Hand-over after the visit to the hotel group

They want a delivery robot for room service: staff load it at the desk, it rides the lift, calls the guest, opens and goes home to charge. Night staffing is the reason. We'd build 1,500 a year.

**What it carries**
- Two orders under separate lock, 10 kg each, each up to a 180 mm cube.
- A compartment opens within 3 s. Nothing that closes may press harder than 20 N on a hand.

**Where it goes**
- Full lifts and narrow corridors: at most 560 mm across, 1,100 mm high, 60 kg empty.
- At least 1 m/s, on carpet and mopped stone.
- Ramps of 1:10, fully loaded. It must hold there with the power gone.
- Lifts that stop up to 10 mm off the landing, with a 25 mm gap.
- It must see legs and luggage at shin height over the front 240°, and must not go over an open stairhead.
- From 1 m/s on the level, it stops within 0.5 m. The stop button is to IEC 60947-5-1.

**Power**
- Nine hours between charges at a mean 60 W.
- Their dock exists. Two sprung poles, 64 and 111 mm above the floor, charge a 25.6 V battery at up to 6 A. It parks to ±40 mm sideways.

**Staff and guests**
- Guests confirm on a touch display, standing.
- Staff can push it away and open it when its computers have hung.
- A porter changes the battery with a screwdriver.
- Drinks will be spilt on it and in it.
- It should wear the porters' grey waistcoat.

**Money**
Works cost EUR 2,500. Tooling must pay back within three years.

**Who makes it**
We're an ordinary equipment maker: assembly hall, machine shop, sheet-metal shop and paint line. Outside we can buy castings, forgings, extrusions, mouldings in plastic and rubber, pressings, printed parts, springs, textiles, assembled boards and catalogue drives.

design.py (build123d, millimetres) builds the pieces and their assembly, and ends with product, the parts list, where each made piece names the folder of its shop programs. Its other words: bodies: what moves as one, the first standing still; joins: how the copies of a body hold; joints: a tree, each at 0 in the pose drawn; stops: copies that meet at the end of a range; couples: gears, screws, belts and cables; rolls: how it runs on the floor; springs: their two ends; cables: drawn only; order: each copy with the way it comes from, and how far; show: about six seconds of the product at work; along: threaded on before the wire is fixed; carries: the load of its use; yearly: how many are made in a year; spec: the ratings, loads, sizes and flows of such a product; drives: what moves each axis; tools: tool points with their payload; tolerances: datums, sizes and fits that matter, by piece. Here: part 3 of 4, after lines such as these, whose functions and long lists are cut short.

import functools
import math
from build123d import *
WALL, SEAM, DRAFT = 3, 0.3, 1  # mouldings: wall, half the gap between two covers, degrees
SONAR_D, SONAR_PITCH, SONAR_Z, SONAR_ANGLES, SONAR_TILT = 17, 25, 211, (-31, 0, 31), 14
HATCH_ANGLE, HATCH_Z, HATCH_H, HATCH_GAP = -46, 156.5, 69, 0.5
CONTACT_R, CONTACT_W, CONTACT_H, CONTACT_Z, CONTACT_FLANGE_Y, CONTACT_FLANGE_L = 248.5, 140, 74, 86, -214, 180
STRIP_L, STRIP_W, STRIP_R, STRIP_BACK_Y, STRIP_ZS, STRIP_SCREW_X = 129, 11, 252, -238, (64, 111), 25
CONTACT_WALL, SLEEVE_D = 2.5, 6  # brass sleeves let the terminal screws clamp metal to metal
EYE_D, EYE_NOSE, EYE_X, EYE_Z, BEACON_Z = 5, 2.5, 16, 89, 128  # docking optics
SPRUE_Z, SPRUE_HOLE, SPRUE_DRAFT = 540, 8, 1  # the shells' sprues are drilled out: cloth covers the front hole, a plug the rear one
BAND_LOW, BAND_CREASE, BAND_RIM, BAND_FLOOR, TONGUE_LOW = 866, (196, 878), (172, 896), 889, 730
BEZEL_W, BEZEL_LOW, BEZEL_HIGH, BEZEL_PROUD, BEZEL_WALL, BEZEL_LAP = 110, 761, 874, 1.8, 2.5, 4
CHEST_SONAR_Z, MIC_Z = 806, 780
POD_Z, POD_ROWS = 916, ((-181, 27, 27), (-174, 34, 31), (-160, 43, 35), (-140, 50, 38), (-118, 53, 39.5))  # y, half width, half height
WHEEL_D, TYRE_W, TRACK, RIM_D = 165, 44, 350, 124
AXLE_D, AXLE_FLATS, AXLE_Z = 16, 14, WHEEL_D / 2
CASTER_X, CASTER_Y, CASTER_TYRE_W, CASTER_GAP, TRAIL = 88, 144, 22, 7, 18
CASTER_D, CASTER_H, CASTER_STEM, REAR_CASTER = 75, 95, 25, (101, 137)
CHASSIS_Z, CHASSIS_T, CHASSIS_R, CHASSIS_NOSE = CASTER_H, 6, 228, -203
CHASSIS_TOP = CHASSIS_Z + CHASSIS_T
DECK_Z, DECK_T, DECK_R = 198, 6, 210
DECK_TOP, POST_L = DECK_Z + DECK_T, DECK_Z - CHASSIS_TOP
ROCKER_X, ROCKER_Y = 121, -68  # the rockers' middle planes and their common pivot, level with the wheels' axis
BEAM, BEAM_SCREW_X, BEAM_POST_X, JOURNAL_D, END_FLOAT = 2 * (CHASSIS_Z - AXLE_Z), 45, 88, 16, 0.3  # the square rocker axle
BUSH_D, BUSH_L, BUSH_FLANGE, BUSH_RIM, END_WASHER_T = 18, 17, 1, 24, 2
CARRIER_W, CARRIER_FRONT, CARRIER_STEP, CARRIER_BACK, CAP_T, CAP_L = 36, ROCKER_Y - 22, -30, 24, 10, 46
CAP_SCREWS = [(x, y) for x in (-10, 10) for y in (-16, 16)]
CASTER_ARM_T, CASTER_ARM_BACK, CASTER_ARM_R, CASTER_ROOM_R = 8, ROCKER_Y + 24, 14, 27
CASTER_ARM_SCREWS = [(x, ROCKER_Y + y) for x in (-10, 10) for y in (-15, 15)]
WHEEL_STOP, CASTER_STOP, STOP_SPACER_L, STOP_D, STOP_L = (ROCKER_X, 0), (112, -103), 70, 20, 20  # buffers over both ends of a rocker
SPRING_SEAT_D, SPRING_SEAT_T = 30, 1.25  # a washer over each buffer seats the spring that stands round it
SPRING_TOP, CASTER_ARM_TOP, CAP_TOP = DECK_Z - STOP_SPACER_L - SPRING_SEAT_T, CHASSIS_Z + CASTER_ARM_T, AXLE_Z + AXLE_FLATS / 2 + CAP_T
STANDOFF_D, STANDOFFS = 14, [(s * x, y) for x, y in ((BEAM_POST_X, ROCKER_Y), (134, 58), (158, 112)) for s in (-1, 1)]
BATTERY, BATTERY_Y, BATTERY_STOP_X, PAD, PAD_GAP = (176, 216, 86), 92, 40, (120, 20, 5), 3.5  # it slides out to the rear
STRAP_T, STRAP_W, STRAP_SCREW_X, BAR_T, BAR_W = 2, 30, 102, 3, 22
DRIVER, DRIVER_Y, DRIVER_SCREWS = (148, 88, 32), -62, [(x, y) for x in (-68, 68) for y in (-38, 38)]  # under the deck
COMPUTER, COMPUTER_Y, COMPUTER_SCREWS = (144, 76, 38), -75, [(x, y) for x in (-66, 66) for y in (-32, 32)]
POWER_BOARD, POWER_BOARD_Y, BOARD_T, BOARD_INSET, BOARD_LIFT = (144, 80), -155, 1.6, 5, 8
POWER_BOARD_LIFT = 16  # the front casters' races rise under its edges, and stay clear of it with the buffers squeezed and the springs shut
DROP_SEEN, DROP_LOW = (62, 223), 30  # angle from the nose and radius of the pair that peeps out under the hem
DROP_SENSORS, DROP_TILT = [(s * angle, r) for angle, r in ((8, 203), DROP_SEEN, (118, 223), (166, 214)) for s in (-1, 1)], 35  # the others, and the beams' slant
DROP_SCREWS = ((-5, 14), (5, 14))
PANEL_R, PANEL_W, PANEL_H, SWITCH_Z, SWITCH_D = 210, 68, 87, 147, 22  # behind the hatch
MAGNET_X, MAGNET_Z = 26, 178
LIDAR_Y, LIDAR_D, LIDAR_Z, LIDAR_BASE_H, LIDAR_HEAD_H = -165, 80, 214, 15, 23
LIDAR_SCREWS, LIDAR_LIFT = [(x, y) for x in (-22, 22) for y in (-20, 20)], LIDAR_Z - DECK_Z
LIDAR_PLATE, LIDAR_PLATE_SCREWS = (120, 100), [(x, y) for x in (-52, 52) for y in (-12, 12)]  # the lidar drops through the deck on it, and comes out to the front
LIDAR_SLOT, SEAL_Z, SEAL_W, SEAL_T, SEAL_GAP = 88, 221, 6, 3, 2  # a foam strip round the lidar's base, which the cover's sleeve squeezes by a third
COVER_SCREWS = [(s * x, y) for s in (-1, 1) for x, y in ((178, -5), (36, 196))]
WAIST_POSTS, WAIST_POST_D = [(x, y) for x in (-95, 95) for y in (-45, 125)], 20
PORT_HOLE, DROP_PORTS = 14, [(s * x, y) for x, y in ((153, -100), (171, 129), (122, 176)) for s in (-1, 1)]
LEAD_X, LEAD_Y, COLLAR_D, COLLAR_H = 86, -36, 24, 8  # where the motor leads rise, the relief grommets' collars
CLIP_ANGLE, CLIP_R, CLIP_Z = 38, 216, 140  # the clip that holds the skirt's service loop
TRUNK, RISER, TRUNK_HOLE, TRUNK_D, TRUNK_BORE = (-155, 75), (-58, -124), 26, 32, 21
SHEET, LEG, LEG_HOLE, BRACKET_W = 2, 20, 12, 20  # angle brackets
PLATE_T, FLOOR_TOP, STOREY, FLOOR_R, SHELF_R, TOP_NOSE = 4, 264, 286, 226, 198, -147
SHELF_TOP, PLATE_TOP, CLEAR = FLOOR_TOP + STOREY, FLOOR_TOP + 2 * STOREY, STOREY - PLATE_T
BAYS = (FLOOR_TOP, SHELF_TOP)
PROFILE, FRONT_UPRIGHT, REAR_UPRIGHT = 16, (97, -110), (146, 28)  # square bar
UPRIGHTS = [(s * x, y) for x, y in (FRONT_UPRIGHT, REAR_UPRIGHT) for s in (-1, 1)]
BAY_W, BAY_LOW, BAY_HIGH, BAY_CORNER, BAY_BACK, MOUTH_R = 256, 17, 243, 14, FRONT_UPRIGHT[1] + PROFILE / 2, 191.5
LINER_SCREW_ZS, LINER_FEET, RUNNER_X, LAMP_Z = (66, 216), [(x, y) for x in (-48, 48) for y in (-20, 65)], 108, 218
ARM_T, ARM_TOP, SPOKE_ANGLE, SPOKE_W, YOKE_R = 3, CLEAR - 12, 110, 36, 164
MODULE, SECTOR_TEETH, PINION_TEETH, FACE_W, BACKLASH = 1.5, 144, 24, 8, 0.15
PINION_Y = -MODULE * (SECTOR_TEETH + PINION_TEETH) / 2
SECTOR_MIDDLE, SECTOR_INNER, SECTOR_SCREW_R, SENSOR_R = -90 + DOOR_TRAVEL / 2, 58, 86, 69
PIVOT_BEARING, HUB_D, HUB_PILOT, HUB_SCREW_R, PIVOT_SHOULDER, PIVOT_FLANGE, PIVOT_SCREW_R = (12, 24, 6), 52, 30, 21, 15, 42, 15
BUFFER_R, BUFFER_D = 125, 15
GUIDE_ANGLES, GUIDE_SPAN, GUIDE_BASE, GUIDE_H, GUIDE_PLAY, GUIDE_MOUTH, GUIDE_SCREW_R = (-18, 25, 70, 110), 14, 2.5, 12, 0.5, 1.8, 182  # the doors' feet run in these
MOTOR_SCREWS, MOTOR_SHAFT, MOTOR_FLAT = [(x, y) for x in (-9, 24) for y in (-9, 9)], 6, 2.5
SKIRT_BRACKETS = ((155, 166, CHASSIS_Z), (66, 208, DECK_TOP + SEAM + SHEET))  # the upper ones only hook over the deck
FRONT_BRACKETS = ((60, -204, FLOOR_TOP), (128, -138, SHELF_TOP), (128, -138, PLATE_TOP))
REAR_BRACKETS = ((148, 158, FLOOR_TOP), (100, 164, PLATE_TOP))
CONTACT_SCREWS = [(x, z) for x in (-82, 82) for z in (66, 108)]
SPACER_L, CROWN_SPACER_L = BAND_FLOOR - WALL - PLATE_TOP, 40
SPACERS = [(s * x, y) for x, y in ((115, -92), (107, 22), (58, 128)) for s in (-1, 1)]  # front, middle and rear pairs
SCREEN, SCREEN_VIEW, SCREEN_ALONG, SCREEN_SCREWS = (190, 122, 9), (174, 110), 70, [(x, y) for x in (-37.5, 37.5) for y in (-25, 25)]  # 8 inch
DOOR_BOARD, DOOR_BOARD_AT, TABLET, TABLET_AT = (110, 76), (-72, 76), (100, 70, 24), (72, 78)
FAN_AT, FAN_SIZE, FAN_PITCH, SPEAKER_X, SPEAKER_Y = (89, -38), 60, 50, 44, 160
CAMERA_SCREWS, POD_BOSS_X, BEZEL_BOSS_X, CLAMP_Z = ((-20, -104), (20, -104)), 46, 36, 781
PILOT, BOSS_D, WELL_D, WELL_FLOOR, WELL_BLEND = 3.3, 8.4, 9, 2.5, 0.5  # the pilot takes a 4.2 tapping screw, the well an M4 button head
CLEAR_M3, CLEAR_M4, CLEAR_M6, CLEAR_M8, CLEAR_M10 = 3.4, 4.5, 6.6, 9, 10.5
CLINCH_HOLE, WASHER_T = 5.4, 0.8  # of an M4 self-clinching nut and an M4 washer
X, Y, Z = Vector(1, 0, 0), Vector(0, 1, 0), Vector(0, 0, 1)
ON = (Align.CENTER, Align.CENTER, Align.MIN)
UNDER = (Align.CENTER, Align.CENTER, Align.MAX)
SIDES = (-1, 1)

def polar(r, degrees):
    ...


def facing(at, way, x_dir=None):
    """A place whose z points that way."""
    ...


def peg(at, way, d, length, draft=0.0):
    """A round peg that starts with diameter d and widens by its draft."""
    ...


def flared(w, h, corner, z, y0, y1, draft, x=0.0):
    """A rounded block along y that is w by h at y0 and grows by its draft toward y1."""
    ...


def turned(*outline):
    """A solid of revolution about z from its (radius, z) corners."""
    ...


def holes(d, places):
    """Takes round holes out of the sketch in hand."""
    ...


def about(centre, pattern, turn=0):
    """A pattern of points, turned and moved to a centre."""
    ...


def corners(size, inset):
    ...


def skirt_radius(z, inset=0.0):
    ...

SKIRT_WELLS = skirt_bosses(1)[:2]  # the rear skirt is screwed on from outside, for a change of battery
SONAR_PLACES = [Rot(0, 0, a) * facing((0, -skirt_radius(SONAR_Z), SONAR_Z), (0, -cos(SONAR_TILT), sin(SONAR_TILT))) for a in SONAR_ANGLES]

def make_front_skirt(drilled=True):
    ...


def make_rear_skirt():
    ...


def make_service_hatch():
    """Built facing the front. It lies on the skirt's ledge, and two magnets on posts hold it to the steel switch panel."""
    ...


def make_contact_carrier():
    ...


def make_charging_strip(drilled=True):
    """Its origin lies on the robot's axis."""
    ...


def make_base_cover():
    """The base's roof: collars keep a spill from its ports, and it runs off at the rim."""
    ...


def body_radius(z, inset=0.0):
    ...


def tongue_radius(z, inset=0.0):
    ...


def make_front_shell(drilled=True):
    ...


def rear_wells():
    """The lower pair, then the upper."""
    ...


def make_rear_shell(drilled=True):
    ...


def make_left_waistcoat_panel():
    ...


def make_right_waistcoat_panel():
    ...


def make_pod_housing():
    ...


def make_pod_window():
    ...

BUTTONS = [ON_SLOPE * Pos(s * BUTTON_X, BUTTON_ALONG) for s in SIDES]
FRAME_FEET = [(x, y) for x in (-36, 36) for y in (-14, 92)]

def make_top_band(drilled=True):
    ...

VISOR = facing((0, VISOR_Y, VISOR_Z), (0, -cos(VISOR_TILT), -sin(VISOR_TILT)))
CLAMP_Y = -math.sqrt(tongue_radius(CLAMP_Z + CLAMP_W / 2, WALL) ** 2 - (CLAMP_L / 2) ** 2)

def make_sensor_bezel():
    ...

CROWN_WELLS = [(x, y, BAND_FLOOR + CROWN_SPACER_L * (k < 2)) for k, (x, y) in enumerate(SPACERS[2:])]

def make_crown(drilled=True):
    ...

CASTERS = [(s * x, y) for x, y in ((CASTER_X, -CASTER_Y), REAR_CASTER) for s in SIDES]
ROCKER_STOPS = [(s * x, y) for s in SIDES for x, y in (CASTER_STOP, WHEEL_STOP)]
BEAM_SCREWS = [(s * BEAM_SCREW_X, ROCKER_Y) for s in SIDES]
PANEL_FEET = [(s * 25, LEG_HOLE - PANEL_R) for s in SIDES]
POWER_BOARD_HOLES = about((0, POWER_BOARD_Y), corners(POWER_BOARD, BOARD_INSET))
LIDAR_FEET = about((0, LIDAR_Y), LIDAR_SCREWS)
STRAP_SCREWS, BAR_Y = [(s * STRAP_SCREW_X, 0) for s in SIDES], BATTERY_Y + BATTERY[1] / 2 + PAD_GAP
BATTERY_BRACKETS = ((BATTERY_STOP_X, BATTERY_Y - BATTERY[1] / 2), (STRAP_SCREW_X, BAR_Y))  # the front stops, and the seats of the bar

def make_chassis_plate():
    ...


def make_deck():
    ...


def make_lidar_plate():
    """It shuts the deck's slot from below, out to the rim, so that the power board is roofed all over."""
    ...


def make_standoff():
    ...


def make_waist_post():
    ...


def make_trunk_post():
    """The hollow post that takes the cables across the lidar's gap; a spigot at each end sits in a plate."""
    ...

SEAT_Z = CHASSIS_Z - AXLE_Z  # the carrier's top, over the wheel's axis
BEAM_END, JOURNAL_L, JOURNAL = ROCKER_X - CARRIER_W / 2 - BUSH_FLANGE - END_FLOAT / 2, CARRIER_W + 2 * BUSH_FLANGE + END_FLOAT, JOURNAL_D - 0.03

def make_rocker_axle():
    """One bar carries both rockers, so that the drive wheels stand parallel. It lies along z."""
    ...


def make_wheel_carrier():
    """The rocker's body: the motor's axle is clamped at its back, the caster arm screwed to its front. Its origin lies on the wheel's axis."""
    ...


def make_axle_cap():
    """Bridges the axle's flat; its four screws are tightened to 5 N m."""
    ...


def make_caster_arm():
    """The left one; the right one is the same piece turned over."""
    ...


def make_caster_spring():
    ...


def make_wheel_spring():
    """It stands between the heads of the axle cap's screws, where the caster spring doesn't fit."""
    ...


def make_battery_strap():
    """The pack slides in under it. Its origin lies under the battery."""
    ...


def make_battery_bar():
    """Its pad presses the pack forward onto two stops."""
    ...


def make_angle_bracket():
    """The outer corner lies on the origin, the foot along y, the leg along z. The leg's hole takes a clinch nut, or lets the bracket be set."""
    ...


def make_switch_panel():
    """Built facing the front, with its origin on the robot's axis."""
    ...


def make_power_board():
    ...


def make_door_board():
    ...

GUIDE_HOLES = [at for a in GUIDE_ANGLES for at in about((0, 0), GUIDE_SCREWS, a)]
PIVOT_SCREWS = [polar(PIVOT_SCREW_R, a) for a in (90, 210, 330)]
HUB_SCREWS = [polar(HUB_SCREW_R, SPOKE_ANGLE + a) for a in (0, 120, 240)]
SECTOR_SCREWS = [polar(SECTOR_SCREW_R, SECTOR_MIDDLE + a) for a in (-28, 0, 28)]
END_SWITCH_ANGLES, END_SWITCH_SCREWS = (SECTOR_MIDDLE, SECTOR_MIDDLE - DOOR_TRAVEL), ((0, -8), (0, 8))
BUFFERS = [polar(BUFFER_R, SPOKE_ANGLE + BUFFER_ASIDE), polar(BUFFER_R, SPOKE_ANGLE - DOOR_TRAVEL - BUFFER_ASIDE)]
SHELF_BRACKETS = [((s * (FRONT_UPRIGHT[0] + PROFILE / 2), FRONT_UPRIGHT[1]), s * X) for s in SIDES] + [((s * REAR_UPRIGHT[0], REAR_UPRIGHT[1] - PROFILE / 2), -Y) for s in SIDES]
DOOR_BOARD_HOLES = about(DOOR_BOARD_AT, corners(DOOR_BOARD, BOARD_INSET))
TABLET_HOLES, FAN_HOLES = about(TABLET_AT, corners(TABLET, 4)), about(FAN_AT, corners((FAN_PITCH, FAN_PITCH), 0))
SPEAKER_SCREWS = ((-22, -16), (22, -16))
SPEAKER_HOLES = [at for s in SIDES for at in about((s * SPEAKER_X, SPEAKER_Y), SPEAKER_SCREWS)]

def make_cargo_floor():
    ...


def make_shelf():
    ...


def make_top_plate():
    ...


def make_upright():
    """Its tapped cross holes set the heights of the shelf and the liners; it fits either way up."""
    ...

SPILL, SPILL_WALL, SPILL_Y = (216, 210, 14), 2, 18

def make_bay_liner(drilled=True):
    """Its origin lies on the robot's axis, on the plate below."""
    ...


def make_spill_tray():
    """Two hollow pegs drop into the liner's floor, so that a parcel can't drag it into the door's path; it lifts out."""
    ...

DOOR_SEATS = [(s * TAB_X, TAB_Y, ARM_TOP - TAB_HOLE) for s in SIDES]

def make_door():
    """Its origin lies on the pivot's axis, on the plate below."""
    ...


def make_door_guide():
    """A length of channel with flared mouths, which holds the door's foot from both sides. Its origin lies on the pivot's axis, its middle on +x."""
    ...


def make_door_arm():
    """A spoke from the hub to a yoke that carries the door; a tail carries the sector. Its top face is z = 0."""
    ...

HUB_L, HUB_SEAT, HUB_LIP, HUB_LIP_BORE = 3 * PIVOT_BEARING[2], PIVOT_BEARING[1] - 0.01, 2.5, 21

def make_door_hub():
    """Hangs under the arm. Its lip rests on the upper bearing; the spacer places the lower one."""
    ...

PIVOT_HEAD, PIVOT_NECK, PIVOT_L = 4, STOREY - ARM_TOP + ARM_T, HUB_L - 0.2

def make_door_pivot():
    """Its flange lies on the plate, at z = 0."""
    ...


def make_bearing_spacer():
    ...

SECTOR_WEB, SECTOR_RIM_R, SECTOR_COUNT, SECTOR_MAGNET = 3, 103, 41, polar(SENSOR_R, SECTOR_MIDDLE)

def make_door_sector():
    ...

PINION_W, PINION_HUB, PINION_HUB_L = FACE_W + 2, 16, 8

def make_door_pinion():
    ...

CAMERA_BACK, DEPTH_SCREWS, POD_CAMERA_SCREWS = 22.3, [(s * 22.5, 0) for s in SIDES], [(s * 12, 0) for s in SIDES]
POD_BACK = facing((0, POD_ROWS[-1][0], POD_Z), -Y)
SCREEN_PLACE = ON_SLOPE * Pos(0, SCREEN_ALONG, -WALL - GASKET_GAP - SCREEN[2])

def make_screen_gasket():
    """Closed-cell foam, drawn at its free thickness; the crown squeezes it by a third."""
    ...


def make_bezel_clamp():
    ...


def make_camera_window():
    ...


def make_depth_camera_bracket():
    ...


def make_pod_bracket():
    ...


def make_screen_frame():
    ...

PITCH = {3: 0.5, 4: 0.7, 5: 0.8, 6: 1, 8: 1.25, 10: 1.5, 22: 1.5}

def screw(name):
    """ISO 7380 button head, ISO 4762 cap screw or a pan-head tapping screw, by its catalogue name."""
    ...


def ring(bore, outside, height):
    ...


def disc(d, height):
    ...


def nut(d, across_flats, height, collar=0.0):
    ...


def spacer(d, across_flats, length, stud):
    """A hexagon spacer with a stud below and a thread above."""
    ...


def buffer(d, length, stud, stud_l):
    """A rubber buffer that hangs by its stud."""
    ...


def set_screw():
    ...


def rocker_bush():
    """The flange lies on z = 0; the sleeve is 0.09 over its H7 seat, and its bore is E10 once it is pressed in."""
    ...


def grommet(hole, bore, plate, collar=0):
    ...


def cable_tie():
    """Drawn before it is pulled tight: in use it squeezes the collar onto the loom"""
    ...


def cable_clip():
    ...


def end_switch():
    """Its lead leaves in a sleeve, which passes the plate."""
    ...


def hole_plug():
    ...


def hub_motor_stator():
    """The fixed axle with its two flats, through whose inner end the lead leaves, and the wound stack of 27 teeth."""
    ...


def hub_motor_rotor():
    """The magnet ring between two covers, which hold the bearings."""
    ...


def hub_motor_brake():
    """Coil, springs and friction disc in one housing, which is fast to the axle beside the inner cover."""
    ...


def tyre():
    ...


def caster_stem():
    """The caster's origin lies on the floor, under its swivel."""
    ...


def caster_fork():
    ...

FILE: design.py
def caster_wheels():
    with BuildPart() as wheels:
        with Locations(*[(0, 0, s * (CASTER_GAP + CASTER_TYRE_W) / 2) for s in SIDES]):
            Cylinder(CASTER_D / 2, CASTER_TYRE_W)
        fillet(wheels.edges().filter_by(GeomType.CIRCLE), 9)
        Cylinder(4, CASTER_GAP + 2)
    return wheels.part


def case(size, edge, tapped_holes=(), d=4, depth=8):
    """A unit in a plain case that stands on z = 0, with tapped holes in that face."""
    with BuildPart() as part:
        Box(*size, align=ON)
        fillet(part.edges().filter_by(Axis.Z), edge)
        if tapped_holes:
            add([peg((x, y, 0), Z, d, depth) for x, y in tapped_holes], mode=Mode.SUBTRACT)
    return part.part


def finned_case(size, screws, clear, rim, fins):
    """An electronics case on a flange, with cooling fins on top."""
    with BuildPart() as part:
        with BuildSketch():
            RectangleRounded(*size[:2], 3)
            holes(clear, screws)
        extrude(amount=SHEET)
        Box(size[0] - 2 * rim, size[1], size[2], align=ON)
        with Locations((0, 0, size[2])):
            with GridLocations((size[0] - 2 * rim - 6) / fins, 0, fins, 1):
                Box(4, size[1], 5, align=UNDER, mode=Mode.SUBTRACT)
    return part.part


def battery():
    with BuildPart() as part:
        Box(*BATTERY, align=ON)
        fillet(part.edges(), 5)
    return part.part


def lidar_base():
    with BuildPart() as part:
        add(turned((0, 0), (LIDAR_D / 2, 0), (LIDAR_D / 2, LIDAR_BASE_H), (10, LIDAR_BASE_H), (10, LIDAR_BASE_H + 8), (0, LIDAR_BASE_H + 8)))
        add([peg((x, y, 0), Z, 3, 6) for x, y in LIDAR_SCREWS], mode=Mode.SUBTRACT)
    return part.part


def lidar_head():
    with BuildPart() as part:
        add(turned((10.05, 0.5), (LIDAR_D / 2 - 0.5, 0.5), (LIDAR_D / 2 - 0.5, LIDAR_HEAD_H - 3), (LIDAR_D / 2 - 3.5, LIDAR_HEAD_H), (0, LIDAR_HEAD_H), (0, 8), (10.05, 8)))
        add(flared(26, 11, 5, 11, -35, -45, 8), mode=Mode.SUBTRACT)  # the optics' port
    return part.part


def sonar():
    """Two transducers in rubber sleeves on one case; their faces lie at z = 0."""
    with BuildPart() as part:
        with Locations(*[(s * SONAR_PITCH / 2, 0) for s in SIDES]):
            Cylinder(SONAR_D / 2 - 0.1, 6, align=UNDER)
        chamfer(part.edges().group_by(Axis.Z)[-1], 0.6)
        with BuildSketch(Plane.XY.offset(-4.6)):
            SlotOverall(46, 20)
        extrude(amount=-12)
    return part.part


def docking_eye():
    """Its shoulder is bonded to the inside of the wall."""
    return turned((0, 0), (1.8, -0.2), (EYE_D / 2 - 0.04, -1), (EYE_D / 2 - 0.04, -EYE_NOSE), (3.5, -EYE_NOSE), (3.5, -8), (0, -8))


def drop_sensor():
    """Hangs under the chassis; its emitter and receiver look at the floor ahead of it."""
    with BuildPart() as part:
        with BuildSketch():
            RectangleRounded(26, 11, 4)
        extrude(amount=DROP_LOW - CHASSIS_Z)
        with BuildSketch():
            with Locations((0, 8)):
                RectangleRounded(20, 22, 2)
            holes(CLEAR_M3, DROP_SCREWS)
        extrude(amount=-3)
        with Locations(*[Pos(s * 6, 0, DROP_LOW - CHASSIS_Z) * Rot(-DROP_TILT, 0, 0) for s in SIDES]):
            Cylinder(2.5, 5, mode=Mode.SUBTRACT)
    return part.part


def panel_switch(head, high, stem):
    """For a 22 mm panel hole; the panel's face is z = 0."""
    return turned((0, -34), (10, -34), (10, -14), (SWITCH_D / 2, -14), (SWITCH_D / 2, 0), (14.5, 0), (14.5, 3), (stem / 2, 4), (stem / 2, high - 7), (head / 2, high - 6), (head / 2, high - 2), (head / 2 - 4, high), (0, high))


def key_switch():
    """Without its key."""
    with BuildPart() as part:
        add(panel_switch(22, 12, 20))
        with Locations((0, 0, 12)):
            Box(2, 8, 20, align=UNDER, mode=Mode.SUBTRACT)
    return part.part


def gearmotor():
    """A worm gearmotor that stands on z = 0, its output on the z axis."""
    with BuildPart() as part:
        with Locations((7.5, 0)):
            Box(46, 32, 25, align=ON)
        fillet(part.edges().filter_by(Axis.Z), 3)
        add([peg((30, 3, 12.7), X, 24.4, 32), peg((62, 3, 12.7), X, 21, 10)])  # motor and encoder
        add([peg((0, 0, 0), Z, MOTOR_SHAFT + 0.05, 12), *[peg((x, y, 0), Z, 3, 6) for x, y in MOTOR_SCREWS]], mode=Mode.SUBTRACT)
    return part.part


PINION_Z = ARM_TOP - 1


def gearmotor_shaft():
    low = PINION_Z - PINION_HUB_L - STOREY
    with BuildPart() as part:
        add(turned((0, low), (MOTOR_SHAFT / 2 - 0.5, low), (MOTOR_SHAFT / 2 - 0.01, low + 0.5), (MOTOR_SHAFT / 2 - 0.01, 12), (0, 12)))
        with Locations((MOTOR_FLAT + 1, 0, low)):
            Box(2, MOTOR_SHAFT, 18, align=ON, mode=Mode.SUBTRACT)
    return part.part


def touchscreen():
    return case((*SCREEN[:2], SCREEN[2]), 4, SCREEN_SCREWS, 3, 5)


def depth_camera():
    with BuildPart() as part:
        with BuildSketch():
            SlotOverall(88, 24)
        extrude(amount=CAMERA_BACK - 2.3)
        add([peg((x, y, 0), Z, 3, 6) for x, y in DEPTH_SCREWS], mode=Mode.SUBTRACT)
        add([peg((x, 0, CAMERA_BACK - 3.3), Z, 10, 1) for x in (-25, 0, 25)], mode=Mode.SUBTRACT)
    return part.part


def pod_camera():
    with BuildPart() as part:
        add(case((32, 32, 22), 3, POD_CAMERA_SCREWS, 3, 6))
        add(turned((0, 22), (7, 22), (7, 46), (11, 48), (11, 57), (7, 59), (0, 60)))
    return part.part


def fan():
    with BuildPart() as part:
        with BuildSketch():
            RectangleRounded(FAN_SIZE, FAN_SIZE, 4)
            holes(FAN_SIZE - 3, [(0, 0)])
            Circle(13)
            with PolarLocations(20, 7):
                Rectangle(19, 2, rotation=25)
            holes(CLEAR_M3, corners((FAN_PITCH, FAN_PITCH), 0))
        extrude(amount=15)
    return part.part


def speaker():
    with BuildPart() as part:
        add(case((64, 20, 27), 3))
        with BuildSketch():
            with Locations((0, -14)):
                RectangleRounded(56, 14, 2)
            holes(CLEAR_M3, SPEAKER_SCREWS)
        extrude(amount=SHEET)
        add(flared(44, 18, 8, 13.5, 8, 10, 30), mode=Mode.SUBTRACT)
    return part.part


# ================================================================ where each copy stands
def on(z, points, way=Z):
    return [facing((*at[:2], z), way) for at in points]


def cornered(corner, foot, leg):
    """The place of an angle bracket."""
    return Plane(origin=corner, x_dir=foot.cross(leg), z_dir=leg).location


def through_foot(bracket, inside=0.0):
    return bracket * Pos(0, LEG_HOLE, SHEET + inside)


def through_leg(bracket):
    return bracket * facing((0, SHEET, LEG_HOLE), Y)


def per_bay(*places):
    return [Pos(0, 0, bay) * place for bay in BAYS for place in places]


OVER = Rot(180, 0, 0)
CARRIERS = [Pos(s * ROCKER_X, 0, AXLE_Z) for s in SIDES]
JOURNAL_ENDS = [facing((s * (BEAM_END + JOURNAL_L), ROCKER_Y, AXLE_Z), s * X) for s in SIDES]
BAR = facing((0, BAR_Y, CHASSIS_TOP + LEG_HOLE), Y)
MOTORS = [facing((s * TRACK / 2, 0, AXLE_Z), s * X, Z) for s in SIDES]
PANEL = Rot(0, 0, HATCH_ANGLE)
MAIN_SWITCH = PANEL * facing((0, -PANEL_R, SWITCH_Z), -Y)
DROPS = [Pos(*polar(r, angle - 90), CHASSIS_Z) * Rot(0, 0, angle) for angle, r in DROP_SENSORS]
LOWER_BRACKETS, UPPER_BRACKETS = ([(Vector(s * x, side * y, z), -side * Y) for side in SIDES for s in SIDES] for x, y, z in SKIRT_BRACKETS)
LOWER_BRACKETS = [cornered(at, inward, -Z) for at, inward in LOWER_BRACKETS]
UPPER_BRACKETS = [cornered(at, -Z, inward) for at, inward in UPPER_BRACKETS]
SHELL_BRACKETS = [cornered((s * x, y, z), Y, Z) for x, y, z in FRONT_BRACKETS for s in SIDES]
BACK_BRACKETS = [cornered((s * x, y, z), -Y, Z) for x, y, z in REAR_BRACKETS for s in SIDES]
SHELF_SEATS = [cornered((*at, SHELF_TOP - PLATE_T), -Z, way) for at, way in SHELF_BRACKETS]
PACK_BRACKETS = [cornered((s * x, y, CHASSIS_TOP), -Y, Z) for x, y in BATTERY_BRACKETS for s in SIDES]
LINER_SEATS = per_bay(*[facing((s * FRONT_UPRIGHT[0], BAY_BACK, z), Y) for z in LINER_SCREW_ZS for s in SIDES])
PINION = Pos(0, PINION_Y) * Rot(0, 0, 180 / PINION_TEETH)
HUB_TOP, BEARING_W = ARM_TOP - ARM_T, PIVOT_BEARING[2]
DEPTH_BACK, CHEST_FACE = VISOR * Pos(0, 0, -CAMERA_BACK), -tongue_radius(CHEST_SONAR_Z, -BEZEL_PROUD)
TERMINALS = [facing((s * STRIP_SCREW_X, STRIP_BACK_Y, z), Y) for z in STRIP_ZS for s in SIDES]
POWER_BOARD_Z, SPACER_TOP = CHASSIS_TOP + POWER_BOARD_LIFT, PLATE_TOP + BOARD_LIFT

AT = {
    # base
    "Chassis plate": [Pos(0, 0, CHASSIS_Z)],
    "Caster stem": on(0, CASTERS), "Caster fork": on(0, CASTERS), "Caster nut": on(CASTER_ARM_TOP, CASTERS[:2]) + on(CHASSIS_TOP, CASTERS[2:]),
    "Caster wheels": [facing((x, y - TRAIL, CASTER_D / 2), X) for x, y in CASTERS],
    "Standoff": on(CHASSIS_TOP, STANDOFFS), "Post screw, thread lock": on(CHASSIS_Z, STANDOFFS[2:], -Z) + on(DECK_TOP, STANDOFFS),
    "Rocker axle": [facing((0, ROCKER_Y, AXLE_Z), X)],
    "Rocker axle screw, thread lock": on(CHASSIS_Z - BEAM, BEAM_SCREWS, -Z), "Long post screw, thread lock": on(CHASSIS_Z - BEAM, STANDOFFS[:2], -Z),
    "Rocker washer": JOURNAL_ENDS, "Rocker end screw, thread lock": [end * Pos(0, 0, END_WASHER_T) for end in JOURNAL_ENDS],

    "Buffer spacer": on(DECK_Z, ROCKER_STOPS, -Z), "Seat washer": on(SPRING_TOP, ROCKER_STOPS), "Suspension buffer": on(SPRING_TOP, ROCKER_STOPS),
    "Caster spring": on(CASTER_ARM_TOP, ROCKER_STOPS[::2]), "Wheel spring": on(CAP_TOP, ROCKER_STOPS[1::2]),
    "Wheel carrier": CARRIERS,
    "Rocker bush": [c * facing((s * CARRIER_W / 2, ROCKER_Y, 0), s * X) for c in CARRIERS for s in SIDES],
    "Caster arm": [c * Pos(0, 0, SEAT_Z + CASTER_ARM_T / 2) * Rot(0, turn, 0) for c, turn in zip(CARRIERS, (180, 0))],
    "Caster arm screw, thread lock": [c * Pos(x, y, SEAT_Z + CASTER_ARM_T) for c in CARRIERS for x, y in CASTER_ARM_SCREWS],
    "Axle cap": [c * Pos(0, 0, AXLE_FLATS / 2) for c in CARRIERS],
    "Axle cap screw, thread lock": [c * Pos(x, y, AXLE_FLATS / 2 + CAP_T) for c in CARRIERS for x, y in CAP_SCREWS],
    "Hub motor stator": MOTORS, "Hub motor brake": MOTORS, "Hub motor rotor": MOTORS, "Tyre": MOTORS,
    "Hub motor bearing": [m * Pos(0, 0, z) for m in MOTORS for z in (-20, 10)],
    "Battery": [Pos(0, BATTERY_Y, CHASSIS_TOP)], "Battery strap": [Pos(0, BATTERY_Y, CHASSIS_TOP)], "Strap screw": on(CHASSIS_TOP + STRAP_T, about((0, BATTERY_Y), STRAP_SCREWS)),
    "Battery pad": [*on(CHASSIS_TOP + BATTERY[2] + PAD_GAP, [(0, BATTERY_Y)], -Z), BAR * OVER],
    "Battery bar": [BAR], "Battery bar screw": [BAR * Pos(x, y, BAR_T) for x, y in STRAP_SCREWS],
    "Drop sensor": DROPS, "Drop sensor screw": [d * Pos(x, y, -3) * OVER for d in DROPS for x, y in DROP_SCREWS],
    "Small grommet": on(CHASSIS_TOP, DROP_PORTS) + on(DECK_Z, [(0, LIDAR_Y)]), "Cable clip": [Rot(0, 0, CLIP_ANGLE - 90) * Pos(CLIP_R, 0, CHASSIS_TOP)],
    "Motor driver": [Pos(0, DRIVER_Y, DECK_Z) * OVER], "Driver screw": on(DECK_Z - SHEET, about((0, DRIVER_Y), DRIVER_SCREWS), -Z),
    "Power board spacer": on(CHASSIS_TOP, POWER_BOARD_HOLES), "Board spacer": on(PLATE_TOP, DOOR_BOARD_HOLES),
    "Power board": [Pos(0, POWER_BOARD_Y, POWER_BOARD_Z)],
    "Board screw": on(POWER_BOARD_Z + BOARD_T, POWER_BOARD_HOLES) + on(SPACER_TOP + BOARD_T, DOOR_BOARD_HOLES),
    "Switch panel": [PANEL * Pos(0, 0, CHASSIS_TOP)], "Panel screw": on(CHASSIS_TOP + SHEET, about((0, 0), PANEL_FEET, HATCH_ANGLE)),
    "Main switch": [MAIN_SWITCH], "Switch nut": [MAIN_SWITCH * Pos(0, 0, -SHEET) * OVER] + [b * Pos(0, 0, -WALL) * OVER for b in BUTTONS],
    "Deck": [Pos(0, 0, DECK_Z)],
    "Navigation computer": [Pos(0, COMPUTER_Y, CHASSIS_TOP)], "Computer screw": on(CHASSIS_TOP + SHEET, about((0, COMPUTER_Y), COMPUTER_SCREWS)),
    "Lidar plate": [Pos(0, LIDAR_Y, DECK_Z)], "Lidar plate screw": on(DECK_Z - DECK_T, about((0, LIDAR_Y), LIDAR_PLATE_SCREWS), -Z), "Lidar spacer": on(LIDAR_Z, LIDAR_FEET, -Z),
    "Lidar base": [Pos(0, LIDAR_Y, LIDAR_Z)], "Lidar rotor": [Pos(0, LIDAR_Y, LIDAR_Z + LIDAR_BASE_H)], "Lidar screw": on(DECK_Z - DECK_T, LIDAR_FEET, -Z),
    "Lidar seal": [Pos(0, LIDAR_Y, SEAL_Z)],
    "Waist post": on(DECK_TOP, WAIST_POSTS), "Trunk post": on(DECK_TOP, [TRUNK]), "Waist screw, thread lock": on(DECK_Z, WAIST_POSTS, -Z) + on(FLOOR_TOP, WAIST_POSTS),
    # skirt
    "Front skirt": [Pos()], "Rear skirt": [Pos()], "Base cover": [Pos()], "Contact carrier": [Pos()], "Service hatch": [PANEL],
    "Hatch magnet": [PANEL * facing((s * MAGNET_X, -PANEL_R, MAGNET_Z), -Y) for s in SIDES],
    "Charging strip": [Pos(0, 0, z) for z in STRIP_ZS],
    "Terminal sleeve": TERMINALS, "Terminal washer": [t * Pos(0, 0, CONTACT_WALL) for t in TERMINALS], "Terminal screw": [t * Pos(0, 0, CONTACT_WALL + WASHER_T) for t in TERMINALS],
    "Carrier screw": [facing((x, CONTACT_FLANGE_Y + CONTACT_WALL, z), Y) for x, z in CONTACT_SCREWS],
    "Docking eye": [facing((s * EYE_X, 0.8 + CONTACT_WALL - EYE_NOSE - CONTACT_R, EYE_Z), -Y) for s in SIDES] + [facing((0, -EYE_NOSE - skirt_radius(BEACON_Z + 3.5, WALL), BEACON_Z), -Y)],
    "Sonar": [*SONAR_PLACES, facing((0, CHEST_FACE + 0.3, CHEST_SONAR_Z), -Y)],
    "Angle bracket": LOWER_BRACKETS + SHELL_BRACKETS + SHELF_SEATS + UPPER_BRACKETS + BACK_BRACKETS + PACK_BRACKETS,
    "Skirt screw": [through_leg(b) for b in LOWER_BRACKETS[:2]] + [through_foot(b) for b in UPPER_BRACKETS],
    "Rear skirt screw": [facing(Vector(at) + Y * WELL_FLOOR, Y) for at in SKIRT_WELLS],
    "Bracket screw": [through_foot(b) for b in LOWER_BRACKETS + SHELL_BRACKETS + SHELF_SEATS + BACK_BRACKETS + PACK_BRACKETS],
    "Cover screw": on(DECK_TOP + WELL_FLOOR, COVER_SCREWS),
    # upper frame and bays
    "Cargo floor": [Pos(0, 0, FLOOR_TOP)], "Shelf": [Pos(0, 0, SHELF_TOP)], "Top plate": [Pos(0, 0, PLATE_TOP)],
    "Upright": [at * Rot(0, 0, 90 * (k > 1)) for k, at in enumerate(on(FLOOR_TOP, UPRIGHTS))],
    "Upright screw, thread lock": on(FLOOR_TOP - PLATE_T, UPRIGHTS, -Z) + on(PLATE_TOP, UPRIGHTS),
    "Shelf washer": [through_leg(b) for b in SHELF_SEATS], "Shelf screw": [through_leg(b) * Pos(0, 0, WASHER_T) for b in SHELF_SEATS],
    "Grommet": on(SHELF_TOP, [TRUNK, RISER]), "Relief grommet": on(PLATE_TOP, [TRUNK, RISER]), "Cable tie": on(PLATE_TOP + 3, [TRUNK, RISER]),
    "Liner foot": per_bay(*on(0, LINER_FEET)), "Bay liner": per_bay(Pos()), "Liner screw": [seat * Pos(0, 0, WALL) for seat in LINER_SEATS],
    "Bay lamp": per_bay(facing((0, BAY_BACK + WALL, LAMP_Z), Y)), "Spill tray": per_bay(Pos(0, SPILL_Y, BAY_LOW)),
    # doors
    "Door": per_bay(Pos()), "Door screw, nylon patch": per_bay(*[facing(Vector(at) + Y * WELL_FLOOR, Y) for at in DOOR_SEATS]),
    "Door arm": per_bay(Pos(0, 0, ARM_TOP)), "Door hub": per_bay(Pos(0, 0, HUB_TOP)), "Hub screw, thread lock": per_bay(*on(ARM_TOP, HUB_SCREWS)),
    "Door sector": per_bay(Pos(0, 0, ARM_TOP)), "Sector screw, thread lock": per_bay(*on(ARM_TOP + SECTOR_WEB, SECTOR_SCREWS)),
    "Sector magnet": per_bay(*on(ARM_TOP, [SECTOR_MAGNET])),
    "Door pivot": per_bay(Pos(0, 0, STOREY)), "Pivot screw, thread lock": per_bay(*on(STOREY + PIVOT_HEAD, PIVOT_SCREWS)),
    "Pivot bearing inner ring": per_bay(Pos(0, 0, HUB_TOP - BEARING_W), Pos(0, 0, HUB_TOP - HUB_L)),
    "Pivot bearing outer ring": per_bay(Pos(0, 0, HUB_TOP - BEARING_W), Pos(0, 0, HUB_TOP - HUB_L)),
    "Bearing spacer": per_bay(Pos(0, 0, HUB_TOP - 2 * BEARING_W)),
    "Pivot washer": per_bay(Pos(0, 0, HUB_TOP - HUB_L - 1.2)), "Pivot end screw, thread lock": per_bay(Pos(0, 0, HUB_TOP - HUB_L - 1.2) * OVER),
    "Door gearmotor": per_bay(Pos(0, PINION_Y, STOREY)), "Door gearmotor shaft": per_bay(PINION * Pos(0, 0, STOREY)),
    "Gearmotor screw, thread lock": per_bay(*on(CLEAR, about((0, PINION_Y), MOTOR_SCREWS), -Z)),
    "Door pinion": per_bay(PINION * Pos(0, 0, PINION_Z)), "Pinion set screw, thread lock": per_bay(PINION * facing((MOTOR_FLAT + 5, 0, PINION_Z - PINION_HUB_L / 2), X)),
    "End switch": per_bay(*[Rot(0, 0, a) * Pos(SENSOR_R, 0, CLEAR) * OVER for a in END_SWITCH_ANGLES]),
    "End switch screw": per_bay(*on(STOREY, [at for a in END_SWITCH_ANGLES for at in about(polar(SENSOR_R, a), END_SWITCH_SCREWS, a)])),
    "Door buffer": per_bay(*on(CLEAR, BUFFERS)),
    "Door guide": per_bay(*[Rot(0, 0, a) for a in GUIDE_ANGLES]), "Door guide screw": per_bay(*on(GUIDE_BASE, GUIDE_HOLES)),
    "Clinch nut": per_bay(*[facing(Vector(at) - Y * ARM_T, -Y) for at in DOOR_SEATS], *on(ARM_TOP - ARM_T, SECTOR_SCREWS, -Z)) + [through_leg(b) for b in BACK_BRACKETS]
    + on(BAND_FLOOR - WALL - SHEET, CAMERA_SCREWS, -Z) + on(BAND_FLOOR + SHEET, FRAME_FEET) + [through_leg(b) for b in LOWER_BRACKETS[2:] + PACK_BRACKETS[2:]],
    # shells
    "Front shell": [Pos()], "Rear shell": [Pos()], "Left waistcoat panel": [Pos()], "Right waistcoat panel": [Pos()],
    "Hole plug": [facing((0, body_radius(SPRUE_Z - 5), SPRUE_Z), Y)],
    "Front shell screw": [through_leg(b) for b in SHELL_BRACKETS], "Rear shell washer": [facing(Vector(at) + Y * WELL_FLOOR, Y) for at in rear_wells()[:2]],
    "Rear shell screw": [facing(Vector(at) + Y * (WELL_FLOOR + WASHER_T * (k < 2)), Y) for k, at in enumerate(rear_wells())],
    # head
    "Door board": [Pos(*DOOR_BOARD_AT, SPACER_TOP)],
    "Screen computer": [Pos(*TABLET_AT, PLATE_TOP)], "Speaker": on(PLATE_TOP, [(s * SPEAKER_X, SPEAKER_Y) for s in SIDES]),
    "Unit screw": on(PLATE_TOP + SHEET, TABLET_HOLES + SPEAKER_HOLES), "Fan": on(PLATE_TOP, [FAN_AT]), "Fan screw": on(PLATE_TOP + 15, FAN_HOLES),
    "Band spacer": on(PLATE_TOP, SPACERS), "Crown spacer": on(BAND_FLOOR, SPACERS[2:4]),
    "Top band": [Pos()], "Band screw": on(BAND_FLOOR, SPACERS[:2]),
    "Sensor bezel": [Pos()], "Camera window": [VISOR], "Bezel clamp": [facing((0, CLAMP_Y, CLAMP_Z), Y)],
    "Bezel screw": [facing((s * BEZEL_BOSS_X, CLAMP_Y + SHEET, CLAMP_Z), Y) for s in SIDES],
    "Microphone": [facing((0, 0.1 - tongue_radius(MIC_Z, BEZEL_WALL - BEZEL_PROUD), MIC_Z), Y)],
    "Depth camera": [DEPTH_BACK], "Depth camera bracket": [Pos()],
    "Pod housing": [Pos()], "Pod window": [facing((0, POD_ROWS[0][0] + 2, POD_Z), -Y)], "Pod bracket": [Pos()], "Pod camera": [POD_BACK],
    "Pod screw": [POD_BACK * Pos(s * POD_BOSS_X, 0, -SHEET) * OVER for s in SIDES],
    "Camera screw": [back * Pos(x, y, -SHEET) * OVER for back, screws in ((DEPTH_BACK, DEPTH_SCREWS), (POD_BACK, POD_CAMERA_SCREWS)) for x, y in screws],
    "Camera bracket screw": on(BAND_FLOOR + SHEET, CAMERA_SCREWS),
    "Touchscreen": [SCREEN_PLACE], "Screen gasket": [SCREEN_PLACE * Pos(0, 0, SCREEN[2])],
    "Screen frame": [Pos()], "Screen screw": [SCREEN_PLACE * Pos(x, y, -SHEET) * OVER for x, y in SCREEN_SCREWS],
    "Screen frame screw": on(BAND_FLOOR - WALL, FRAME_FEET, -Z),
    "Antenna": on(BAND_FLOOR, [(-105, -40), (105, -40), (0, -42)]),
    "Crown": [Pos()], "Crown screw": [Pos(x, y, z + WELL_FLOOR) for x, y, z in CROWN_WELLS],
    "Emergency stop button": BUTTONS[:1], "Release key switch": BUTTONS[1:],
}

SCREWS = {name: size for size, names in {
    "ISO4762 M8x20": ["Waist screw, thread lock"], "ISO4762 M6x40": ["Long post screw, thread lock"], "ISO4762 M6x30": ["Rocker axle screw, thread lock"],
    "ISO4762 M6x25": ["Axle cap screw, thread lock", "Caster arm screw, thread lock"], "ISO4762 M6x16": ["Post screw, thread lock", "Rocker end screw, thread lock", "Upright screw, thread lock"],
    "ISO7380 M5x10": ["Pivot end screw, thread lock"],
    "ISO7380 M4x10": ["Hub screw, thread lock", "Band screw", "Crown screw", "Camera bracket screw", "Lidar plate screw", "Liner screw"],
    "ISO7380 M4x8": ["Strap screw", "Battery bar screw", "Driver screw", "Computer screw", "Panel screw", "Terminal screw", "Bracket screw", "Cover screw", "Shelf screw", "Rear skirt screw",
                     "Door guide screw", "Door screw, nylon patch", "Sector screw, thread lock", "Pivot screw, thread lock", "Rear shell screw", "Screen frame screw"],
    "ISO7380 M3x20": ["Fan screw"], "ISO7380 M3x10": ["Lidar screw"], "ISO7380 M3x8": ["Drop sensor screw", "Gearmotor screw, thread lock", "End switch screw"],
    "ISO7380 M3x6": ["Board screw", "Unit screw", "Camera screw", "Screen screw"],
    "TAPPING 4.2x13": ["Skirt screw", "Carrier screw", "Front shell screw", "Pod screw"], "TAPPING 4.2x9.5": ["Bezel screw"],
}.items() for name in names}


# The keyed sockets of the bought units: a point on the case and the way that they face
SOCKET_H = 3
UNIT_SOCKETS = {
    "Battery": {"pack": ((88, 160, 152), X), "pack bus": ((88, 178, 140), X)},
    "Motor driver": {"driver supply": ((40, -106, 182), -Y), "driver bus": ((54, -106, 182), -Y), "right motor": ((-62, LEAD_Y, 183), -X), "left motor": ((62, LEAD_Y, 183), X)},
    # All on its ends, on both sides of the standoffs, with 40 mm and more free for each plug
    "Navigation computer": {"computer supply": ((-60, -84, 126), -X), "computer network": ((-60, -51, 126), -X), "computer bus": ((60, -51, 126), X), "lidar": ((60, -84, 126), X)},
    "Screen computer": {"screen supply": ((44, 95, 860), Z), "screen network": ((40, 43, 844), -Y), "screen": ((55, 43, 850), -Y), "pod camera": ((70, 43, 848), -Y), "depth camera": ((85, 43, 848), -Y),
                        "microphone": ((99, 43, 848), -Y), "speakers": ((40, 113, 848), Y), "antennas": ((72, 56, 860), Z)},
}


def with_sockets(name, shape):
    with BuildPart() as unit:
        add(shape)
        for at, way in UNIT_SOCKETS[name].values():
            with BuildSketch(Plane(AT[name][0].inverse() * facing(Vector(at) - way * 5, way))) as socket:
                Rectangle(12, 9)
                chamfer(socket.vertices()[0], 2)
            extrude(amount=5 + SOCKET_H)
    return unit.part


def placed(name, shape=None):
    shape = with_sockets(name, shape) if name in UNIT_SOCKETS else shape
    return [place * (shape or screw(SCREWS[name])) for place in AT[name]]


if __name__ == "__main__":
    assembly = Compound(children=[
        *placed("Chassis plate", make_chassis_plate()),  # Chassis plate
        *placed("Caster stem", caster_stem()),  # Caster stem
        *placed("Caster fork", caster_fork()),  # Caster fork
        *placed("Caster nut", nut(10, 16, 8.4, 3)),  # Caster nut
        *placed("Caster wheels", caster_wheels()),  # Caster wheels
        *placed("Standoff", make_standoff()),  # Standoff
        *placed("Rocker axle", make_rocker_axle()),  # Rocker axle
        *placed("Rocker axle screw, thread lock"),  # Rocker axle screw, thread lock
        *placed("Long post screw, thread lock"),  # Long post screw, thread lock
        *placed("Rocker washer", ring(6.6, 22, END_WASHER_T)),  # Rocker washer
        *placed("Rocker end screw, thread lock"),  # Rocker end screw, thread lock
        *placed("Post screw, thread lock"),  # Post screw, thread lock
        *placed("Buffer spacer", spacer(6, 10, STOP_SPACER_L, 6)),  # Buffer spacer
        *placed("Suspension buffer", buffer(STOP_D, STOP_L, 6, 10)),  # Suspension buffer
        *placed("Seat washer", ring(6.4, SPRING_SEAT_D, SPRING_SEAT_T)),  # Seat washer
        *placed("Caster spring", make_caster_spring()),  # Caster spring
        *placed("Wheel spring", make_wheel_spring()),  # Wheel spring
        *placed("Wheel carrier", make_wheel_carrier()),  # Wheel carrier
        *placed("Rocker bush", rocker_bush()),  # Rocker bush
        *placed("Caster arm", make_caster_arm()),  # Caster arm
        *placed("Caster arm screw, thread lock"),  # Caster arm screw, thread lock
        *placed("Axle cap", make_axle_cap()),  # Axle cap
        *placed("Axle cap screw, thread lock"),  # Axle cap screw, thread lock
        *placed("Hub motor stator", hub_motor_stator()),  # Hub motor stator
        *placed("Hub motor brake", hub_motor_brake()),  # Hub motor brake
        *placed("Hub motor rotor", hub_motor_rotor()),  # Hub motor rotor
        *placed("Tyre", tyre()),  # Tyre
        *placed("Hub motor bearing", ring(17, 35, 10)),  # Hub motor bearing
        *placed("Battery", battery()),  # Battery
        *placed("Battery strap", make_battery_strap()),  # Battery strap
        *placed("Battery pad", case(PAD, 2)),  # Battery pad
        *placed("Battery bar", make_battery_bar()),  # Battery bar
        *placed("Battery bar screw"),  # Battery bar screw
        *placed("Strap screw"),  # Strap screw
        *placed("Drop sensor", drop_sensor()),  # Drop sensor
        *placed("Drop sensor screw"),  # Drop sensor screw
        *placed("Small grommet", grommet(PORT_HOLE, 10, CHASSIS_T)),  # Small grommet
        *placed("Cable clip", cable_clip()),  # Cable clip
        *placed("Motor driver", finned_case(DRIVER, DRIVER_SCREWS, CLEAR_M4, 12, 13)),  # Motor driver
        *placed("Driver screw"),  # Driver screw
        *placed("Board spacer", spacer(3, 5, BOARD_LIFT, 5)),  # Board spacer
        *placed("Power board spacer", spacer(3, 5, POWER_BOARD_LIFT, 5)),  # Power board spacer
        *placed("Power board", make_power_board()),  # Power board
        *placed("Board screw"),  # Board screw
        *placed("Switch panel", make_switch_panel()),  # Switch panel
        *placed("Panel screw"),  # Panel screw
        *placed("Main switch", panel_switch(22, 12, 20)),  # Main switch
        *placed("Switch nut", nut(SWITCH_D, 27, 4)),  # Switch nut
        *placed("Deck", make_deck()),  # Deck
        *placed("Navigation computer", finned_case(COMPUTER, COMPUTER_SCREWS, CLEAR_M4, 12, 12)),  # Navigation computer
        *placed("Computer screw"),  # Computer screw
        *placed("Lidar plate", make_lidar_plate()),  # Lidar plate
        *placed("Lidar plate screw"),  # Lidar plate screw
        *placed("Lidar spacer", spacer(3, 5, LIDAR_LIFT, 5)),  # Lidar spacer
        *placed("Lidar base", lidar_base()),  # Lidar base
        *placed("Lidar rotor", lidar_head()),  # Lidar rotor
        *placed("Lidar screw"),  # Lidar screw
        *placed("Lidar seal", ring(LIDAR_D, LIDAR_D + 2 * SEAL_T, SEAL_W)),  # Lidar seal
        *placed("Waist post", make_waist_post()),  # Waist post
        *placed("Trunk post", make_trunk_post()),  # Trunk post
        *placed("Waist screw, thread lock"),  # Waist screw, thread lock
        *placed("Front skirt", make_front_skirt()),  # Front skirt
        *placed("Rear skirt", make_rear_skirt()),  # Rear skirt
        *placed("Base cover", make_base_cover()),  # Base cover
        *placed("Contact carrier", make_contact_carrier()),  # Contact carrier
        *placed("Service hatch", make_service_hatch()),  # Service hatch
        *placed("Hatch magnet", disc(6, 3)),  # Hatch magnet
        *placed("Charging strip", make_charging_strip()),  # Charging strip
        *placed("Terminal sleeve", ring(4.2, SLEEVE_D, CONTACT_WALL)),  # Terminal sleeve
        *placed("Terminal washer", ring(4.3, 9, WASHER_T)),  # Terminal washer
        *placed("Terminal screw"),  # Terminal screw
        *placed("Carrier screw"),  # Carrier screw
        *placed("Docking eye", docking_eye()),  # Docking eye
        *placed("Sonar", sonar()),  # Sonar
        *placed("Angle bracket", make_angle_bracket()),  # Angle bracket
        *placed("Skirt screw"),  # Skirt screw
        *placed("Rear skirt screw"),  # Rear skirt screw
        *placed("Bracket screw"),  # Bracket screw
        *placed("Cover screw"),  # Cover screw
        *placed("Cargo floor", make_cargo_floor()),  # Cargo floor
        *placed("Shelf", make_shelf()),  # Shelf
        *placed("Top plate", make_top_plate()),  # Top plate
        *placed("Upright", make_upright()),  # Upright
        *placed("Upright screw, thread lock"),  # Upright screw, thread lock
        *placed("Shelf washer", ring(4.3, 9, WASHER_T)),  # Shelf washer
        *placed("Shelf screw"),  # Shelf screw
        *placed("Grommet", grommet(TRUNK_HOLE, TRUNK_BORE, PLATE_T)),  # Grommet
        *placed("Relief grommet", grommet(TRUNK_HOLE, TRUNK_BORE, PLATE_T, COLLAR_H)),  # Relief grommet
        *placed("Cable tie", cable_tie()),  # Cable tie
        *placed("Liner foot", turned((0, 0), (12, 0), (10, BAY_LOW - WALL), (0, BAY_LOW - WALL))),  # Liner foot
        *placed("Bay liner", make_bay_liner()),  # Bay liner
        *placed("Liner screw"),  # Liner screw
        *placed("Bay lamp", case((160, 14, 7), 3)),  # Bay lamp
        *placed("Spill tray", make_spill_tray()),  # Spill tray
        *placed("Door", make_door()),  # Door
        *placed("Door screw, nylon patch"),  # Door screw, nylon patch
        *placed("Door arm", make_door_arm()),  # Door arm
        *placed("Door hub", make_door_hub()),  # Door hub
        *placed("Hub screw, thread lock"),  # Hub screw, thread lock
        *placed("Door sector", make_door_sector()),  # Door sector
        *placed("Sector screw, thread lock"),  # Sector screw, thread lock
        *placed("Sector magnet", disc(6, 3)),  # Sector magnet
        *placed("Door pivot", make_door_pivot()),  # Door pivot
        *placed("Pivot screw, thread lock"),  # Pivot screw, thread lock
        *placed("Pivot bearing inner ring", ring(PIVOT_BEARING[0], 15.8, BEARING_W)),  # Pivot bearing inner ring
        *placed("Pivot bearing outer ring", ring(15.84, PIVOT_BEARING[1], BEARING_W)),  # Pivot bearing outer ring
        *placed("Bearing spacer", make_bearing_spacer()),  # Bearing spacer
        *placed("Pivot washer", ring(5.3, 15, 1.2)),  # Pivot washer
        *placed("Pivot end screw, thread lock"),  # Pivot end screw, thread lock
        *placed("Door gearmotor", gearmotor()),  # Door gearmotor
        *placed("Door gearmotor shaft", gearmotor_shaft()),  # Door gearmotor shaft
        *placed("Gearmotor screw, thread lock"),  # Gearmotor screw, thread lock
        *placed("Door pinion", make_door_pinion()),  # Door pinion
        *placed("Pinion set screw, thread lock", set_screw()),  # Pinion set screw, thread lock
        *placed("End switch", end_switch()),  # End switch
        *placed("End switch screw"),  # End switch screw
        *placed("Door buffer", buffer(BUFFER_D, 15, 4, 6)),  # Door buffer
        *placed("Door guide", make_door_guide()),  # Door guide
        *placed("Door guide screw"),  # Door guide screw
        *placed("Clinch nut", turned((2, 2), (3.95, 2), (3.95, 0), (CLINCH_HOLE / 2, 0), (CLINCH_HOLE / 2, -0.9), (2, -0.9))),  # Clinch nut
        *placed("Front shell", make_front_shell()),  # Front shell
        *placed("Rear shell", make_rear_shell()),  # Rear shell
        *placed("Left waistcoat panel", make_left_waistcoat_panel()),  # Left waistcoat panel
        *placed("Right waistcoat panel", make_right_waistcoat_panel()),  # Right waistcoat panel
        *placed("Hole plug", hole_plug()),  # Hole plug
        *placed("Front shell screw"),  # Front shell screw
        *placed("Rear shell washer", ring(4.3, 9, WASHER_T)),  # Rear shell washer
        *placed("Rear shell screw"),  # Rear shell screw
        *placed("Door board", make_door_board()),  # Door board
        *placed("Screen computer", finned_case(TABLET, corners(TABLET, 4), CLEAR_M3, 9, 8)),  # Screen computer
        *placed("Speaker", speaker()),  # Speaker
        *placed("Unit screw"),  # Unit screw
        *placed("Fan", fan()),  # Fan
        *placed("Fan screw"),  # Fan screw

        *placed("Band spacer", spacer(4, 7, SPACER_L, 6)),  # Band spacer
        *placed("Crown spacer", spacer(4, 7, CROWN_SPACER_L, 8)),  # Crown spacer
        *placed("Top band", make_top_band()),  # Top band
        *placed("Band screw"),  # Band screw
        *placed("Sensor bezel", make_sensor_bezel()),  # Sensor bezel
        *placed("Camera window", make_camera_window()),  # Camera window
        *placed("Bezel clamp", make_bezel_clamp()),  # Bezel clamp
        *placed("Bezel screw"),  # Bezel screw
        *placed("Microphone", disc(6, 3)),  # Microphone
        *placed("Depth camera", depth_camera()),  # Depth camera
        *placed("Depth camera bracket", make_depth_camera_bracket()),  # Depth camera bracket
        *placed("Pod housing", make_pod_housing()),  # Pod housing
        *placed("Pod window", make_pod_window()),  # Pod window
        *placed("Pod bracket", make_pod_bracket()),  # Pod bracket
        *placed("Pod camera", pod_camera()),  # Pod camera
        *placed("Pod screw"),  # Pod screw
        *placed("Camera screw"),  # Camera screw
        *placed("Camera bracket screw"),  # Camera bracket screw
        *placed("Touchscreen", touchscreen()),  # Touchscreen
        *placed("Screen gasket", make_screen_gasket()),  # Screen gasket
        *placed("Screen frame", make_screen_frame()),  # Screen frame
        *placed("Screen screw"),  # Screen screw
        *placed("Screen frame screw"),  # Screen frame screw
        *placed("Antenna", case((50, 14, 1), 2)),  # Antenna
        *placed("Crown", make_crown()),  # Crown
        *placed("Crown screw"),  # Crown screw
        *placed("Emergency stop button", panel_switch(32, 21, 20)),  # Emergency stop button
        *placed("Release key switch", key_switch()),  # Release key switch
    ])


# ================================================================ the product
def each(name, *numbers):
    """The names of a piece's copies: all, or those of these numbers."""
    return [f"{name}-{n}" for n in numbers or range(1, len(AT[name]) + 1)]


def share(k, *names, of=2):
    """The k-th half (or quarter) of the copies of each piece."""
    return [copy for name in names for n in [len(AT[name]) // of] for copy in each(name)[k * n:(k + 1) * n]]


def put(copies, way=Z, travel=60):
    return {"put": copies, "from": [round(v, 4) for v in way], "travel": travel}


def axis_of(copy):
    name, number = copy.rsplit("-", 1)
    return Plane(AT[name][int(number) - 1]).z_dir


def drive(copies, travel=30, sense=1):
    """Steps for screws, nuts and plugs: each comes in along its own axis."""
    ways = {}
    for copy in copies:
        ways.setdefault(tuple(round(sense * v, 4) + 0.0 for v in axis_of(copy)), []).append(copy)
    return [put(group, way, travel) for way, group in ways.items()]


def group(name, steps, way=Z, travel=150):
    return [{"group": name, "steps": steps}, put([f"@{name}"], way, travel)]


def first(*copies):
    return {"put": list(copies)}


def thread(d, start, end, male=False):
    return {"male": male, "d": d, "pitch": PITCH[d], "from": list(start), "to": list(end)}


def tapped_in(places, d, depth):
    return [thread(d, (x, y, 0), (x, y, depth)) for x, y in places]


def made(material, finish, *names):
    return {name: {"folder": name.lower().replace(" ", "_"), "material": material, "finish": finish} for name in names}


def bought(name, finish, grams=None, threads=None, **more):
    return {"bought": name, "finish": finish, **({"grams": grams} if grams else {}), **({"threads": threads} if threads else {}), **more}


def spacer_threads(d, length, stud):
    return [thread(d, (0, 0, 0), (0, 0, -stud), True), thread(d, (0, 0, length), (0, 0, length - min(length - 1, 12)))]


HUB_MOTOR = "hub servo motor 6.5 inch, direct drive, 24 V 200 W, 5 N m rated, 15 N m peak, Hall sensors and 4096-count encoder, with spring-applied brake 5 N m, 24 V 12 W"
CASTER = "twin-wheel swivel castor 75 mm, ball race, M10 stem, 40 kg"
GEARMOTOR = "geared DC motor 24 V 6 W, worm 100:1, 45 rpm, 0.5 N m, shaft 6 x 25, with Hall encoder and suppression capacitors"
LIDAR = "time-of-flight lidar scanner 5 V 2.5 W, 20 m, 10 Hz, with its own motor and encoder"
SWITCH_THREAD = [thread(SWITCH_D, (0, 0, 0), (0, 0, -14), True)]
WHITE, CHARCOAL = "#f4f4f2 plastic", "#3a3a3c plastic"
WHEELS, BAY_NAMES, CASTER_NAMES = ("right", "left"), ("lower", "upper"), ("front right", "front left", "rear right", "rear left")

PIECES = {
    **made("ABS", WHITE, "Front skirt", "Rear skirt", "Base cover", "Service hatch", "Front shell", "Rear shell", "Crown", "Door"),
    **made("ABS", "#d9dadc plastic", "Bay liner"), **made("ABS", "#77797c plastic", "Spill tray"),
